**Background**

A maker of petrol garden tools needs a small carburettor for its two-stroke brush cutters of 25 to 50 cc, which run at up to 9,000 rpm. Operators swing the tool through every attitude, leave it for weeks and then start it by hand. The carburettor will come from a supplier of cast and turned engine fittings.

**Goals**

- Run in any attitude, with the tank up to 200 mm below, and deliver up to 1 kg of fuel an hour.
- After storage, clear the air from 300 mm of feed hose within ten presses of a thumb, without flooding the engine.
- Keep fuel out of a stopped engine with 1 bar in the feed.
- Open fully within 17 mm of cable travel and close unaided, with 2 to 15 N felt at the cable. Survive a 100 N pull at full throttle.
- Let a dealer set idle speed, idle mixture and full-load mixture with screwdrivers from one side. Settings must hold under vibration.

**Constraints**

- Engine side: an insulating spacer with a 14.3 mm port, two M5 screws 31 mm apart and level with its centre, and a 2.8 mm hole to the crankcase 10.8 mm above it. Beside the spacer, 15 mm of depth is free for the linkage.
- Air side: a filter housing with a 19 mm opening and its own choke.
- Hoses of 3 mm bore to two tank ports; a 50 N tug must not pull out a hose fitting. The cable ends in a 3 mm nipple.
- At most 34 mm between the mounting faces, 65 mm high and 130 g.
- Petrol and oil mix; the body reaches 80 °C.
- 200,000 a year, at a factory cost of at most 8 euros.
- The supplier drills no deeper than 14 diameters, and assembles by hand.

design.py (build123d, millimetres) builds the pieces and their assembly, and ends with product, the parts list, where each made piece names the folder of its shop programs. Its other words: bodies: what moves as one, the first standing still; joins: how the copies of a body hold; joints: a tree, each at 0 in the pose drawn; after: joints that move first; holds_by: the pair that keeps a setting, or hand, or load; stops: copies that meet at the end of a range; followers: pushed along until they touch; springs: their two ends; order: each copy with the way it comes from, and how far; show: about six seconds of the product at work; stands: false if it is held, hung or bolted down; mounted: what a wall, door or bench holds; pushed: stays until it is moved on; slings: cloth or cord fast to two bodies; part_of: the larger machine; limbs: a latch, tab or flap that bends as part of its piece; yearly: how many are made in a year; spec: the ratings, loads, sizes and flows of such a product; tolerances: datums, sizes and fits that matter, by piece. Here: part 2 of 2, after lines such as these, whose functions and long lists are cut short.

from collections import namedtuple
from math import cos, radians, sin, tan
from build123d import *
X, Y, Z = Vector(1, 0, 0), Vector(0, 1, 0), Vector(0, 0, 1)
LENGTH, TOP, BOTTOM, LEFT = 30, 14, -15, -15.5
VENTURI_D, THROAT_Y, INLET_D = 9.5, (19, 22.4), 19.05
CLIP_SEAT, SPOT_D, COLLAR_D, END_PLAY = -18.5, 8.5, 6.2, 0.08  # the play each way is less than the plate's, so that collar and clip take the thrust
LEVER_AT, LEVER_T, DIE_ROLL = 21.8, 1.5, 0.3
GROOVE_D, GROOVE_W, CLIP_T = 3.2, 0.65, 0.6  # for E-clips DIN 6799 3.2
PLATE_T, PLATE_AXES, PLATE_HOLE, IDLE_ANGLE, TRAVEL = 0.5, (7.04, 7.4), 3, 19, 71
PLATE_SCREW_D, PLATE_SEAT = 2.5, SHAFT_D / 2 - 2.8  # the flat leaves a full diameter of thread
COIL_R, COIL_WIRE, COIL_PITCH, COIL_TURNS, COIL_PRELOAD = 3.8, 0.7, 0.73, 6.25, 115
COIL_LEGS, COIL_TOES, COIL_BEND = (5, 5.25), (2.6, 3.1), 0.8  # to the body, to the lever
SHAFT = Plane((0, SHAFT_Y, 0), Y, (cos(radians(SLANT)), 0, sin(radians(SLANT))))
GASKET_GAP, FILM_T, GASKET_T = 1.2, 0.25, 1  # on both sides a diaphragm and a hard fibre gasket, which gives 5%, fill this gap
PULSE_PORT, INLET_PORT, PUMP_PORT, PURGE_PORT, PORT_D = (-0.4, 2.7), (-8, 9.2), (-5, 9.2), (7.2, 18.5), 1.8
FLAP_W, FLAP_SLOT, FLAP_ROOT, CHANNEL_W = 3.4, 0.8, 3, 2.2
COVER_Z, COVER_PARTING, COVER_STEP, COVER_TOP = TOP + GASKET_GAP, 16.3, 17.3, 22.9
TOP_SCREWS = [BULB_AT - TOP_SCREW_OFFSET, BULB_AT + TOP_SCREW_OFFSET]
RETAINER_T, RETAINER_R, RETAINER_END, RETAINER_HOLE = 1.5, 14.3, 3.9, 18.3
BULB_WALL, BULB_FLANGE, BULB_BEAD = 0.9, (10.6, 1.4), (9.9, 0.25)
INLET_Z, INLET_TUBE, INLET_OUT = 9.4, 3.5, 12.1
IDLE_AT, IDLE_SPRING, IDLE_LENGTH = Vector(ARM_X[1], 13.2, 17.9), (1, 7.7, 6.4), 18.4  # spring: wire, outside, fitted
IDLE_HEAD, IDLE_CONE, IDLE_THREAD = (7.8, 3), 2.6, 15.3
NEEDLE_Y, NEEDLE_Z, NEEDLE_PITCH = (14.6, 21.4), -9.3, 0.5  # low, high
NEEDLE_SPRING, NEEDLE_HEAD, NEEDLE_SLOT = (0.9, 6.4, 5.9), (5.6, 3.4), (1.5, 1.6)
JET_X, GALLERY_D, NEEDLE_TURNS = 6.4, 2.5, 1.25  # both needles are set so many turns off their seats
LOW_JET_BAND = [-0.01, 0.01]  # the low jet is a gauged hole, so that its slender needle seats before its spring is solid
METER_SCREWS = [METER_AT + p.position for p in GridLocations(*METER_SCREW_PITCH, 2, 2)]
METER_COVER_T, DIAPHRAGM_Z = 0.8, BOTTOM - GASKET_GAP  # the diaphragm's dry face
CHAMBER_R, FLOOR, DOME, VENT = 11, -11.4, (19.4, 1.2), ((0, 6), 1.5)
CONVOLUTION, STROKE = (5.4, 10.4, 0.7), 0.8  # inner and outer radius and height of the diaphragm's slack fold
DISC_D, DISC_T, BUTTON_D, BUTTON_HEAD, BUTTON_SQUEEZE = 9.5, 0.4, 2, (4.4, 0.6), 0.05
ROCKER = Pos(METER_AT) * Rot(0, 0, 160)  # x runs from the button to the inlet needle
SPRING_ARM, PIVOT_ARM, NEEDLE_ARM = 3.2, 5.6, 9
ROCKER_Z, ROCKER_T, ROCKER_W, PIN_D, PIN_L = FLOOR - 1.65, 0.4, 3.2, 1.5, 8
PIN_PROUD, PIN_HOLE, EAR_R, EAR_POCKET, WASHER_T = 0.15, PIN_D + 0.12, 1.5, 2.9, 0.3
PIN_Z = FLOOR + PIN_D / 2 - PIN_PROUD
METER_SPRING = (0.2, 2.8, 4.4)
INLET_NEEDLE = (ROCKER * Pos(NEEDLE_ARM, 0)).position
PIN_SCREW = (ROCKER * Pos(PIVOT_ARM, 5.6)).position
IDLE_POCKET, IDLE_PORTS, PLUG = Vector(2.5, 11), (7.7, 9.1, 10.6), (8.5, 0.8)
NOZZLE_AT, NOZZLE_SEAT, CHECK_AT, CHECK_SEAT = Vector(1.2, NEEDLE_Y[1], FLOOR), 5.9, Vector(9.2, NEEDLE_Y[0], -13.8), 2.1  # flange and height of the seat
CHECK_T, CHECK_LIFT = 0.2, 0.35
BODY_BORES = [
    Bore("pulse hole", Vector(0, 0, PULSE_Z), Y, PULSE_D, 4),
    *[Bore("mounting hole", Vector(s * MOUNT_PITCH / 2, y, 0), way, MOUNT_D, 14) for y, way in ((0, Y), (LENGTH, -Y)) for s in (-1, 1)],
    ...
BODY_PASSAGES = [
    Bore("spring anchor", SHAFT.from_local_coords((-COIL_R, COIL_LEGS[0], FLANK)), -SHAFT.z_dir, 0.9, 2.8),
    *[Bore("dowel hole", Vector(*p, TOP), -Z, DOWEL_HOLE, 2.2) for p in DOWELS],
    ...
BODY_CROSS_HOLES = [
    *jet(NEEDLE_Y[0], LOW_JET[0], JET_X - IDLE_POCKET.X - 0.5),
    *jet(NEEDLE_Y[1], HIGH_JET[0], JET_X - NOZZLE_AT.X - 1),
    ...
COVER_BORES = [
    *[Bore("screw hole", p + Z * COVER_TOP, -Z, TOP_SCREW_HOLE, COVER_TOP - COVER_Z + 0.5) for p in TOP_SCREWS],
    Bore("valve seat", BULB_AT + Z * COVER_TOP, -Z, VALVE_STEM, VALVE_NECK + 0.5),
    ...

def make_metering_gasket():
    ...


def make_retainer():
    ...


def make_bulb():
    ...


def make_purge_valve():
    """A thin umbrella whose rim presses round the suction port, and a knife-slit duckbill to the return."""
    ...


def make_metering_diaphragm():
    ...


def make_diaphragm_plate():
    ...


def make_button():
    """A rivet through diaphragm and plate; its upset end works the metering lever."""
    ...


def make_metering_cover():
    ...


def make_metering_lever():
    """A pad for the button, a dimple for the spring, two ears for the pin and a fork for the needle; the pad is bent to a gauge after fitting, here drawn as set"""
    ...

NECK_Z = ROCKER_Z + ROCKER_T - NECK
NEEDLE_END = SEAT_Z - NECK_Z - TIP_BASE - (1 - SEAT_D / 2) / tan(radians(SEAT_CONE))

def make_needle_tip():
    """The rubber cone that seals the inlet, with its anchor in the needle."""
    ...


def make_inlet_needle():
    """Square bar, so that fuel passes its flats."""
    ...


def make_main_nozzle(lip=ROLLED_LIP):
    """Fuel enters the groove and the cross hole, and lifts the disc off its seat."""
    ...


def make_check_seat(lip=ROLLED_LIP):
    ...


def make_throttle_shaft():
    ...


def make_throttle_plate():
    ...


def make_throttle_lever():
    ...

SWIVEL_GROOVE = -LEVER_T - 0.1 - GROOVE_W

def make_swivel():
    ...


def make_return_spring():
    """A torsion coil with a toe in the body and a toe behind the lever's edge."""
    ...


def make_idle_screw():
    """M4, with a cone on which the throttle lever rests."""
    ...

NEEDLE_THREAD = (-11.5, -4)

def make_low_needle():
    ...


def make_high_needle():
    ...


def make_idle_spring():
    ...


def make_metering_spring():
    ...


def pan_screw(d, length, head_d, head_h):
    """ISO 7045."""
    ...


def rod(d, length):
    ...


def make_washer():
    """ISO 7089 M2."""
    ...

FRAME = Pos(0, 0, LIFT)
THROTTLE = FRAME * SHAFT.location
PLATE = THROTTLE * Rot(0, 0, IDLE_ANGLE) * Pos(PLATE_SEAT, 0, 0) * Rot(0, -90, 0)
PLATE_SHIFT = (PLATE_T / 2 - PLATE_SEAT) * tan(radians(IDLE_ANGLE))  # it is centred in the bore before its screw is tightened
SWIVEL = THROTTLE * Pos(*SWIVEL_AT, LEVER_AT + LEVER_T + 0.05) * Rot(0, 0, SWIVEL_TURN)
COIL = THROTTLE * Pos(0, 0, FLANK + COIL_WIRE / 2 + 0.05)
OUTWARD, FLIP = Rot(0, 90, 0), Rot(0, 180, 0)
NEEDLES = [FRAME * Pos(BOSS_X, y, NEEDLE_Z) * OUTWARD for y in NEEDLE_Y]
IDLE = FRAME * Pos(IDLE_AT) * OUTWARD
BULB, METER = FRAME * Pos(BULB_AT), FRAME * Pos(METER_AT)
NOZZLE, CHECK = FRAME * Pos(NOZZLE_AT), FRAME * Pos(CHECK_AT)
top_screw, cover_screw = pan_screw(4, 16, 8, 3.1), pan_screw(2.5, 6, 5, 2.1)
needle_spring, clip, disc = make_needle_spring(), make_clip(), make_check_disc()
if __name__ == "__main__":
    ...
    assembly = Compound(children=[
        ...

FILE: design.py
        BULB * Pos(0, 0, COVER_TOP) * make_purge_valve(),  # Purge valve-1
        BULB * Pos(0, 0, COVER_TOP - BULB_FLANGE[1]) * make_bulb(),  # Bulb-1
        BULB * Pos(0, 0, COVER_TOP) * make_retainer(),  # Retainer-1
        *[FRAME * Pos(p + Z * (COVER_TOP + RETAINER_T)) * top_screw for p in TOP_SCREWS],  # Top screw
        NOZZLE * make_main_nozzle(),  # Main nozzle-1
        NOZZLE * Pos(0, 0, NOZZLE_SEAT) * disc,  # Check disc-1
        CHECK * make_check_seat(),  # Check seat-1

        CHECK * Pos(0, 0, CHECK_SEAT) * disc,  # Check disc-2
        FRAME * Pos(IDLE_POCKET + Z * FLOOR) * rod(PLUG[0] + 0.06, PLUG[1]),  # Welch plug-1
        FRAME * ROCKER * Pos(NEEDLE_ARM, 0, NECK_Z) * make_inlet_needle(),  # Inlet needle-1
        FRAME * ROCKER * Pos(NEEDLE_ARM, 0, NECK_Z + NEEDLE_END) * make_needle_tip(),  # Needle tip-1
        FRAME * ROCKER * Pos(SPRING_ARM, 0, ROCKER_Z + ROCKER_T) * make_metering_spring(),  # Metering spring-1
        FRAME * ROCKER * Pos(0, 0, ROCKER_Z) * make_metering_lever(),  # Metering lever-1
        FRAME * ROCKER * Pos(PIVOT_ARM, PIN_L / 2, PIN_Z) * Rot(90, 0, 0) * rod(PIN_D, PIN_L),  # Pivot pin-1
        FRAME * Pos(PIN_SCREW + Z * (FLOOR - PIN_PROUD)) * FLIP * make_washer(),  # Pin washer-1
        FRAME * Pos(PIN_SCREW + Z * (FLOOR - PIN_PROUD - WASHER_T)) * FLIP * pan_screw(2, 4, 4, 1.6),  # Pin screw-1
        METER * Pos(0, 0, DIAPHRAGM_Z + FILM_T) * make_metering_gasket(),  # Metering gasket-1
        METER * Pos(0, 0, DIAPHRAGM_Z) * make_metering_diaphragm(),  # Metering diaphragm-1
        METER * Pos(0, 0, DIAPHRAGM_Z + FILM_T) * make_diaphragm_plate(),  # Diaphragm plate-1
        METER * Pos(0, 0, DIAPHRAGM_Z + BUTTON_SQUEEZE) * make_button(),  # Button-1
        METER * Pos(0, 0, DIAPHRAGM_Z) * FLIP * make_metering_cover(),  # Metering cover-1
        *[FRAME * Pos(p + Z * (DIAPHRAGM_Z - METER_COVER_T)) * FLIP * cover_screw for p in METER_SCREWS],  # Cover screw
        THROTTLE * Rot(0, 0, IDLE_ANGLE) * make_throttle_shaft(),  # Throttle shaft-1
        PLATE * Pos(0, PLATE_SHIFT, 0) * make_throttle_plate(),  # Throttle plate-1
        PLATE * Pos(0, 0, PLATE_T) * pan_screw(PLATE_SCREW_D, 3, 5, 2.1),  # Plate screw-1
        THROTTLE * Pos(0, 0, LEVER_AT) * make_throttle_lever(),  # Throttle lever-1
        COIL * make_return_spring(),  # Return spring-1
        THROTTLE * Pos(0, 0, CLIP_SEAT - CLIP_T - END_PLAY / 2) * clip,  # Clip-1
        SWIVEL * make_swivel(),  # Swivel-1
        SWIVEL * Pos(0, 0, SWIVEL_GROOVE + 0.02) * clip,  # Clip-2
        IDLE * make_idle_spring(),  # Idle spring-1
        IDLE * Pos(0, 0, IDLE_SPRING[2]) * Rot(0, 0, 10) * make_idle_screw(),  # Idle screw-1
        *[place * needle_spring for place in NEEDLES],  # Needle spring
        NEEDLES[0] * Pos(0, 0, NEEDLE_SPRING[2]) * Rot(0, 0, 25) * make_low_needle(),  # Low needle-1
        NEEDLES[1] * Pos(0, 0, NEEDLE_SPRING[2]) * Rot(0, 0, -40) * make_high_needle(),  # High needle-1
    ])


def made(name, material, finish, **more):
    return {name: {"folder": name.lower().replace(" ", "_"), "material": material, "finish": finish, **more}}


def at(place, *point):
    return list((place * Pos(*point or (0, 0, 0))).position)


def thread(d, pitch, start, end, male=False):
    return {"male": male, "d": d, "pitch": pitch, "from": list(start), "to": list(end)}


def tapped(bores):
    return [thread(*b.thread[:2], b.at, b.at + b.along * b.thread[2]) for b in bores if b.thread]


def put(copies, way, travel=30):
    return {"put": copies.split(", "), "from": list(way), "travel": travel}


CAST, PLATED, BLACK, WIRE = "#8d8b86 metal", "zinc steel", "black rubber", "stainless spring steel 301"
OUT, ACROSS = SHAFT.z_dir, Plane(ROCKER).y_dir
PLATE_FACE, NEEDLE_SHUT = Plane(PLATE).z_dir, 360 * NEEDLE_TURNS

NEEDLE_THREADS = [thread(4, NEEDLE_PITCH, *(Z * z for z in NEEDLE_THREAD), male=True)]
product = {
    "name": "Diaphragm carburettor",
    "yearly": 200000,
    "part_of": "two-stroke brush cutter engine",
    "stands": False,
    "mounted": ["Body-1"],
    "pieces": {
        **made("Body", "aluminium A380", CAST, threads=tapped(BODY_BORES + BODY_PASSAGES + BODY_CROSS_HOLES)),  # also impregnated with resin and leak-tested
        **made("Pump cover", "aluminium A380", CAST, threads=tapped(COVER_BORES)),
        **made("Pump diaphragm", "fabric", BLACK),
        **made("Pump gasket", "card", BLACK),  # nitrile-bound gasket fibre
        **made("Bulb", "TPU", "clear"),
        **made("Retainer", "steel DC01", PLATED),
        **made("Inlet barb", "brass C360", "brass"),
        **made("Return barb", "brass C360", "brass"),
        **made("Main nozzle", "brass C260", "brass", set=True),
        **made("Check seat", "brass C260", "brass", set=True),
        **made("Check disc", "PET", "white plastic"),
        **made("Inlet needle", "brass C360", "brass"),
        **made("Needle tip", "rubber FKM", BLACK),
        **made("Metering spring", WIRE, "stainless steel"),
        **made("Metering lever", "stainless steel 304", "stainless steel"),
        **made("Metering gasket", "card", BLACK),  # nitrile-bound gasket fibre
        **made("Metering diaphragm", "fabric", BLACK),  # nitrile-coated silk
        **made("Diaphragm plate", "aluminium 5052-H32", "aluminium"),
        **made("Button", "aluminium 5052-H32", "aluminium", set=True),
        **made("Metering cover", "steel DC01", PLATED),
        **made("Throttle shaft", "case-hardening steel 16MnCr5", "nickel", set=True),
        **made("Throttle plate", "brass C260", "brass"),
        **made("Throttle lever", "steel DC01", PLATED),
        **made("Swivel", "brass C360", "nickel"),
        **made("Return spring", "spring steel", PLATED, flexible=True),  # music wire, stress-relieved after coiling
        **made("Idle screw", "cold-heading steel C10C", PLATED, threads=[thread(4, 0.7, Z * -1, Z * -IDLE_THREAD, male=True)]),
        **made("Idle spring", WIRE, "stainless steel"),
        **made("Low needle", "free-cutting steel 11SMnPb30", "blackened steel", threads=NEEDLE_THREADS),
        **made("High needle", "free-cutting steel 11SMnPb30", "blackened steel", threads=NEEDLE_THREADS),
        **made("Needle spring", WIRE, "stainless steel"),
        "Top screw": {"bought": "ISO7045 M4x16", "finish": PLATED},
        "Cover screw": {"bought": "ISO7045 M2.5x6", "finish": PLATED},
        "Plate screw": {"bought": "ISO7045 M2.5x3", "finish": PLATED},
        "Pin screw": {"bought": "ISO7045 M2x4", "finish": PLATED},
        "Pin washer": {"bought": "ISO7089 M2", "finish": PLATED},
        "Pivot pin": {"bought": "ISO2338 1.5x8", "finish": "stainless steel"},
        "Clip": {"bought": "DIN6799 3.2"},
        "Purge valve": {"bought": "umbrella and duckbill combination valve 10 mm, FKM 60 Shore A", "material": "rubber FKM", "finish": "#c0392b plastic", "grams": 0.13},
        "Welch plug": {"bought": "welch plug 8.5 x 0.8", "material": "aluminium", "finish": "aluminium", "grams": 0.12},  # it drops in domed and is flattened with sealant; drawn as spread
        "Screen": {"bought": "fuel screen disc 5.1 mm, stainless mesh", "material": "stainless steel 304", "finish": "stainless steel", "grams": 0.02},
    },
    "bodies": {
        "frame": ["Body-1"],
        "throttle": ["Throttle shaft-1", "Throttle plate-1", "Plate screw-1", "Throttle lever-1", "Clip-1"],
        "swivel": ["Swivel-1", "Clip-2"],
        "idle screw": ["Idle screw-1"],
        "low needle": ["Low needle-1"],
        "high needle": ["High needle-1"],
        "button": ["Button-1", "Diaphragm plate-1"],
        "rocker": ["Metering lever-1"],
        "inlet needle": ["Inlet needle-1", "Needle tip-1"],
        "main check": ["Check disc-1"],
        "idle check": ["Check disc-2"],
    },
    "joins": [
        *[[copy, "Body-1", "press"] for copy in ("Inlet barb-1", "Main nozzle-1", "Check seat-1", "Welch plug-1", "Screen-1")],
        ["Return barb-1", "Pump cover-1", "press"],
        ["Purge valve-1", "Pump cover-1", "snap"],
        ["Throttle shaft-1", "Throttle lever-1", "stake"],
        ["Button-1", "Diaphragm plate-1", "stake"],
        ["Needle tip-1", "Inlet needle-1", "overmould"],
        ["Plate screw-1", "Throttle shaft-1", "glue"],  # threadlocker
    ],
    "joints": [
        {"name": "throttle", "type": "hinge", "on": "frame", "moves": "throttle", "at": at(THROTTLE), "axis": list(OUT), "range": [0, TRAVEL]},  # 0 is the idle setting
        {"name": "swivel", "type": "hinge", "on": "throttle", "moves": "swivel", "at": at(SWIVEL), "axis": list(OUT)},
        # The three screws have their working range; unscrewed further they come out
        {"name": "idle speed", "type": "screw", "on": "frame", "moves": "idle screw", "at": at(IDLE), "axis": [-1, 0, 0], "pitch": 0.7, "range": [-360, 360],
         "after": {"throttle": 10}, "holds_by": ["Idle spring-1", "Idle screw-1"]},
        *[{"name": f"{name} mixture", "type": "screw", "on": "frame", "moves": f"{name} needle", "at": at(place), "axis": [-1, 0, 0], "pitch": NEEDLE_PITCH,
           "range": [-720, NEEDLE_SHUT], "holds_by": [f"Needle spring-{k}", f"{name.title()} needle-1"]}
          for k, name, place in zip((1, 2), ("low", "high"), NEEDLES)],
        {"name": "diaphragm", "type": "slide", "on": "frame", "moves": "button", "at": at(METER, 0, 0, DIAPHRAGM_Z), "axis": [0, 0, 1], "range": [0, STROKE], "holds_by": "load"},
        {"name": "rocker", "type": "hinge", "on": "frame", "moves": "rocker", "at": at(FRAME * ROCKER, PIVOT_ARM, 0, PIN_Z), "axis": list(ACROSS), "range": [0, 10]},
        {"name": "inlet valve", "type": "slide", "on": "frame", "moves": "inlet needle", "at": at(FRAME, *INLET_NEEDLE), "axis": [0, 0, -1], "range": [-0.05, 0.5]},  # the rubber tip gives a little on its seat
        *[{"name": name, "type": "slide", "on": "frame", "moves": name, "at": at(place), "axis": [0, 0, 1], "range": [0, CHECK_LIFT], "holds_by": "load"}
          for name, place in (("main check", NOZZLE), ("idle check", CHECK))],
    ],
    "followers": [
        {"joint": "rocker", "between": ["Metering lever-1", "Button-1"], "toward": -1},
        {"joint": "inlet valve", "between": ["Inlet needle-1", "Metering lever-1"], "pushed": True},
    ],
    "stops": [
        {"joint": "throttle", "at": 0, "between": ["Throttle lever-1", "Idle screw-1"]},
        {"joint": "throttle", "at": TRAVEL, "between": ["Throttle lever-1", "Pump cover-1"]},
    ],
    "limbs": [
        {"name": name, "of": "Pump diaphragm-1", "box": [[x - 1.75, y - 1.75, -0.1], [x + 1.75, y + FLAP_ROOT - 0.3, FILM_T + 0.1]],
         "at": at(FRAME, x, y + FLAP_ROOT - 0.3, TOP + FILM_T / 2), "axis": [way, 0, 0], "range": [0, 10], "holds_by": "load"}
        for name, (x, y, _), way in (("inlet flap", Vector(INLET_PORT), -1), ("outlet flap", INLET_NEEDLE, 1))
    ],
    "slings": [["Metering diaphragm-1", "frame", "button"]],
    "springs": [
        {"copy": "Return spring-1", "from": ["frame", at(COIL, -COIL_R, COIL_LEGS[0], -COIL_TOES[0])],
         "to": ["throttle", at(COIL, COIL_LEGS[1], -COIL_R, COIL_PITCH * COIL_TURNS + COIL_TOES[1])]},
        {"copy": "Metering spring-1", "from": ["frame", at(FRAME * ROCKER, SPRING_ARM, 0, ROCKER_Z + ROCKER_T + METER_SPRING[2])],
         "to": ["rocker", at(FRAME * ROCKER, SPRING_ARM, 0, ROCKER_Z + ROCKER_T)]},
        {"copy": "Idle spring-1", "from": ["frame", at(IDLE)], "to": ["idle screw", at(IDLE, 0, 0, IDLE_SPRING[2])]},
        *[{"copy": f"Needle spring-{k}", "from": ["frame", at(place)], "to": [f"{name} needle", at(place, 0, 0, NEEDLE_SPRING[2])]}
          for k, name, place in zip((1, 2), ("low", "high"), NEEDLES)],
    ],
    "order": [
        {"put": ["Body-1"]},
        put("Inlet barb-1", -X),
        {"group": "nozzle", "steps": [{"put": ["Main nozzle-1"]}, put("Check disc-1", Z)]},
        put("@nozzle", -Z),
        {"group": "check", "steps": [{"put": ["Check seat-1"]}, put("Check disc-2", Z)]},
        put("@check", -Z),
        put("Welch plug-1", -Z),
        {"group": "shaft", "steps": [{"put": ["Throttle shaft-1"]}, put("Throttle lever-1", OUT), put("Swivel-1", OUT), put("Clip-2", -Plane(SWIVEL).x_dir)]},
        put("Return spring-1", OUT),
        put("@shaft", OUT, 50),  # it is also turned to wind the spring
        put("Clip-1", -Y),
        put("Throttle plate-1", -Y),
        put("Plate screw-1", PLATE_FACE),
        put("Screen-1", Z),
        put("Pump diaphragm-1", Z),
        put("Pump gasket-1", Z),
        {"group": "cover", "steps": [{"put": ["Pump cover-1"]}, put("Return barb-1", -X), put("Purge valve-1", Z)]},
        put("@cover", Z),
        put("Bulb-1", Z),
        put("Retainer-1", Z),
        put("Top screw-1, Top screw-2", Z),
        put("Metering spring-1", -Z),
        {"group": "needle", "steps": [{"put": ["Inlet needle-1"]}, put("Needle tip-1", Z)]},
        {"group": "rocker", "steps": [{"put": ["Metering lever-1"]}, put("Pivot pin-1", ACROSS), put("@needle", Plane(ROCKER).x_dir)]},
        put("@rocker", -Z),
        put("Pin washer-1", -Z),
        put("Pin screw-1", -Z),
        put("Metering gasket-1", -Z),
        {"group": "diaphragm", "steps": [{"put": ["Button-1"]}, put("Metering diaphragm-1", Z), put("Diaphragm plate-1", Z)]},
        put("@diaphragm", -Z),
        put("Metering cover-1", -Z),
        put("Cover screw-1, Cover screw-2, Cover screw-3, Cover screw-4", -Z),
        put("Idle spring-1, Needle spring-1, Needle spring-2", X),
        put("Idle screw-1, Low needle-1, High needle-1", X),
    ],
    "tolerances": {"Body": {"features": [{"at": [JET_X - 0.5, NEEDLE_Y[0], NEEDLE_Z], "size": LOW_JET_BAND}]}},
    "spec": {
        "mates": [["Body-1", "holes 31"]],
        "loads": [{"joint": "throttle", "newtons": 100}],
        "flows": [
            {"of": "air", "bar": 0.1, "in": at(FRAME, 0, LENGTH - 1, 0), "out": at(FRAME, 0, 0.5, 3), "open": {"throttle": TRAVEL}, "bore": 9},
            {"of": "petrol", "bar": 0.45, "in": at(FRAME, LEFT - INLET_OUT + 1, INLET_PORT[1], INLET_Z), "out": at(FRAME, 0, NEEDLE_Y[1], -3),
             "open": {"inlet flap": 10, "outlet flap": 10, "diaphragm": STROKE, "rocker": 10, "inlet valve": 0.4, "main check": CHECK_LIFT}, "shut": {"inlet flap": 10, "outlet flap": 10, "diaphragm": 0, "main check": CHECK_LIFT}},
            *[{"of": "petrol", "bar": 0.1, "in": at(METER, 3, -7, FLOOR - 1), "out": at(FRAME, 0, THROAT_Y[0], 0), "open": {check: CHECK_LIFT}, "shut": {check: CHECK_LIFT, needle: NEEDLE_SHUT}}
              for check, needle in (("idle check", "low mixture"), ("main check", "high mixture"))],
        ],
    },
    "show": [
        {"move": {"throttle": TRAVEL, "swivel": -TRAVEL, "diaphragm": STROKE}, "seconds": 1.5},
        {"move": {"high mixture": -270, "inlet flap": 10, "main check": CHECK_LIFT}, "seconds": 1},
        {"move": {"throttle": 0, "swivel": 0, "diaphragm": 0, "inlet flap": 0, "outlet flap": 10, "main check": 0}, "seconds": 1},
        {"move": {"low mixture": 270, "outlet flap": 0}, "seconds": 1},
        {"move": {"throttle": TRAVEL, "swivel": -TRAVEL, "diaphragm": STROKE}, "seconds": 0.8},
        {"move": {"throttle": 0, "swivel": 0, "diaphragm": 0}, "seconds": 0.7},
    ],
}
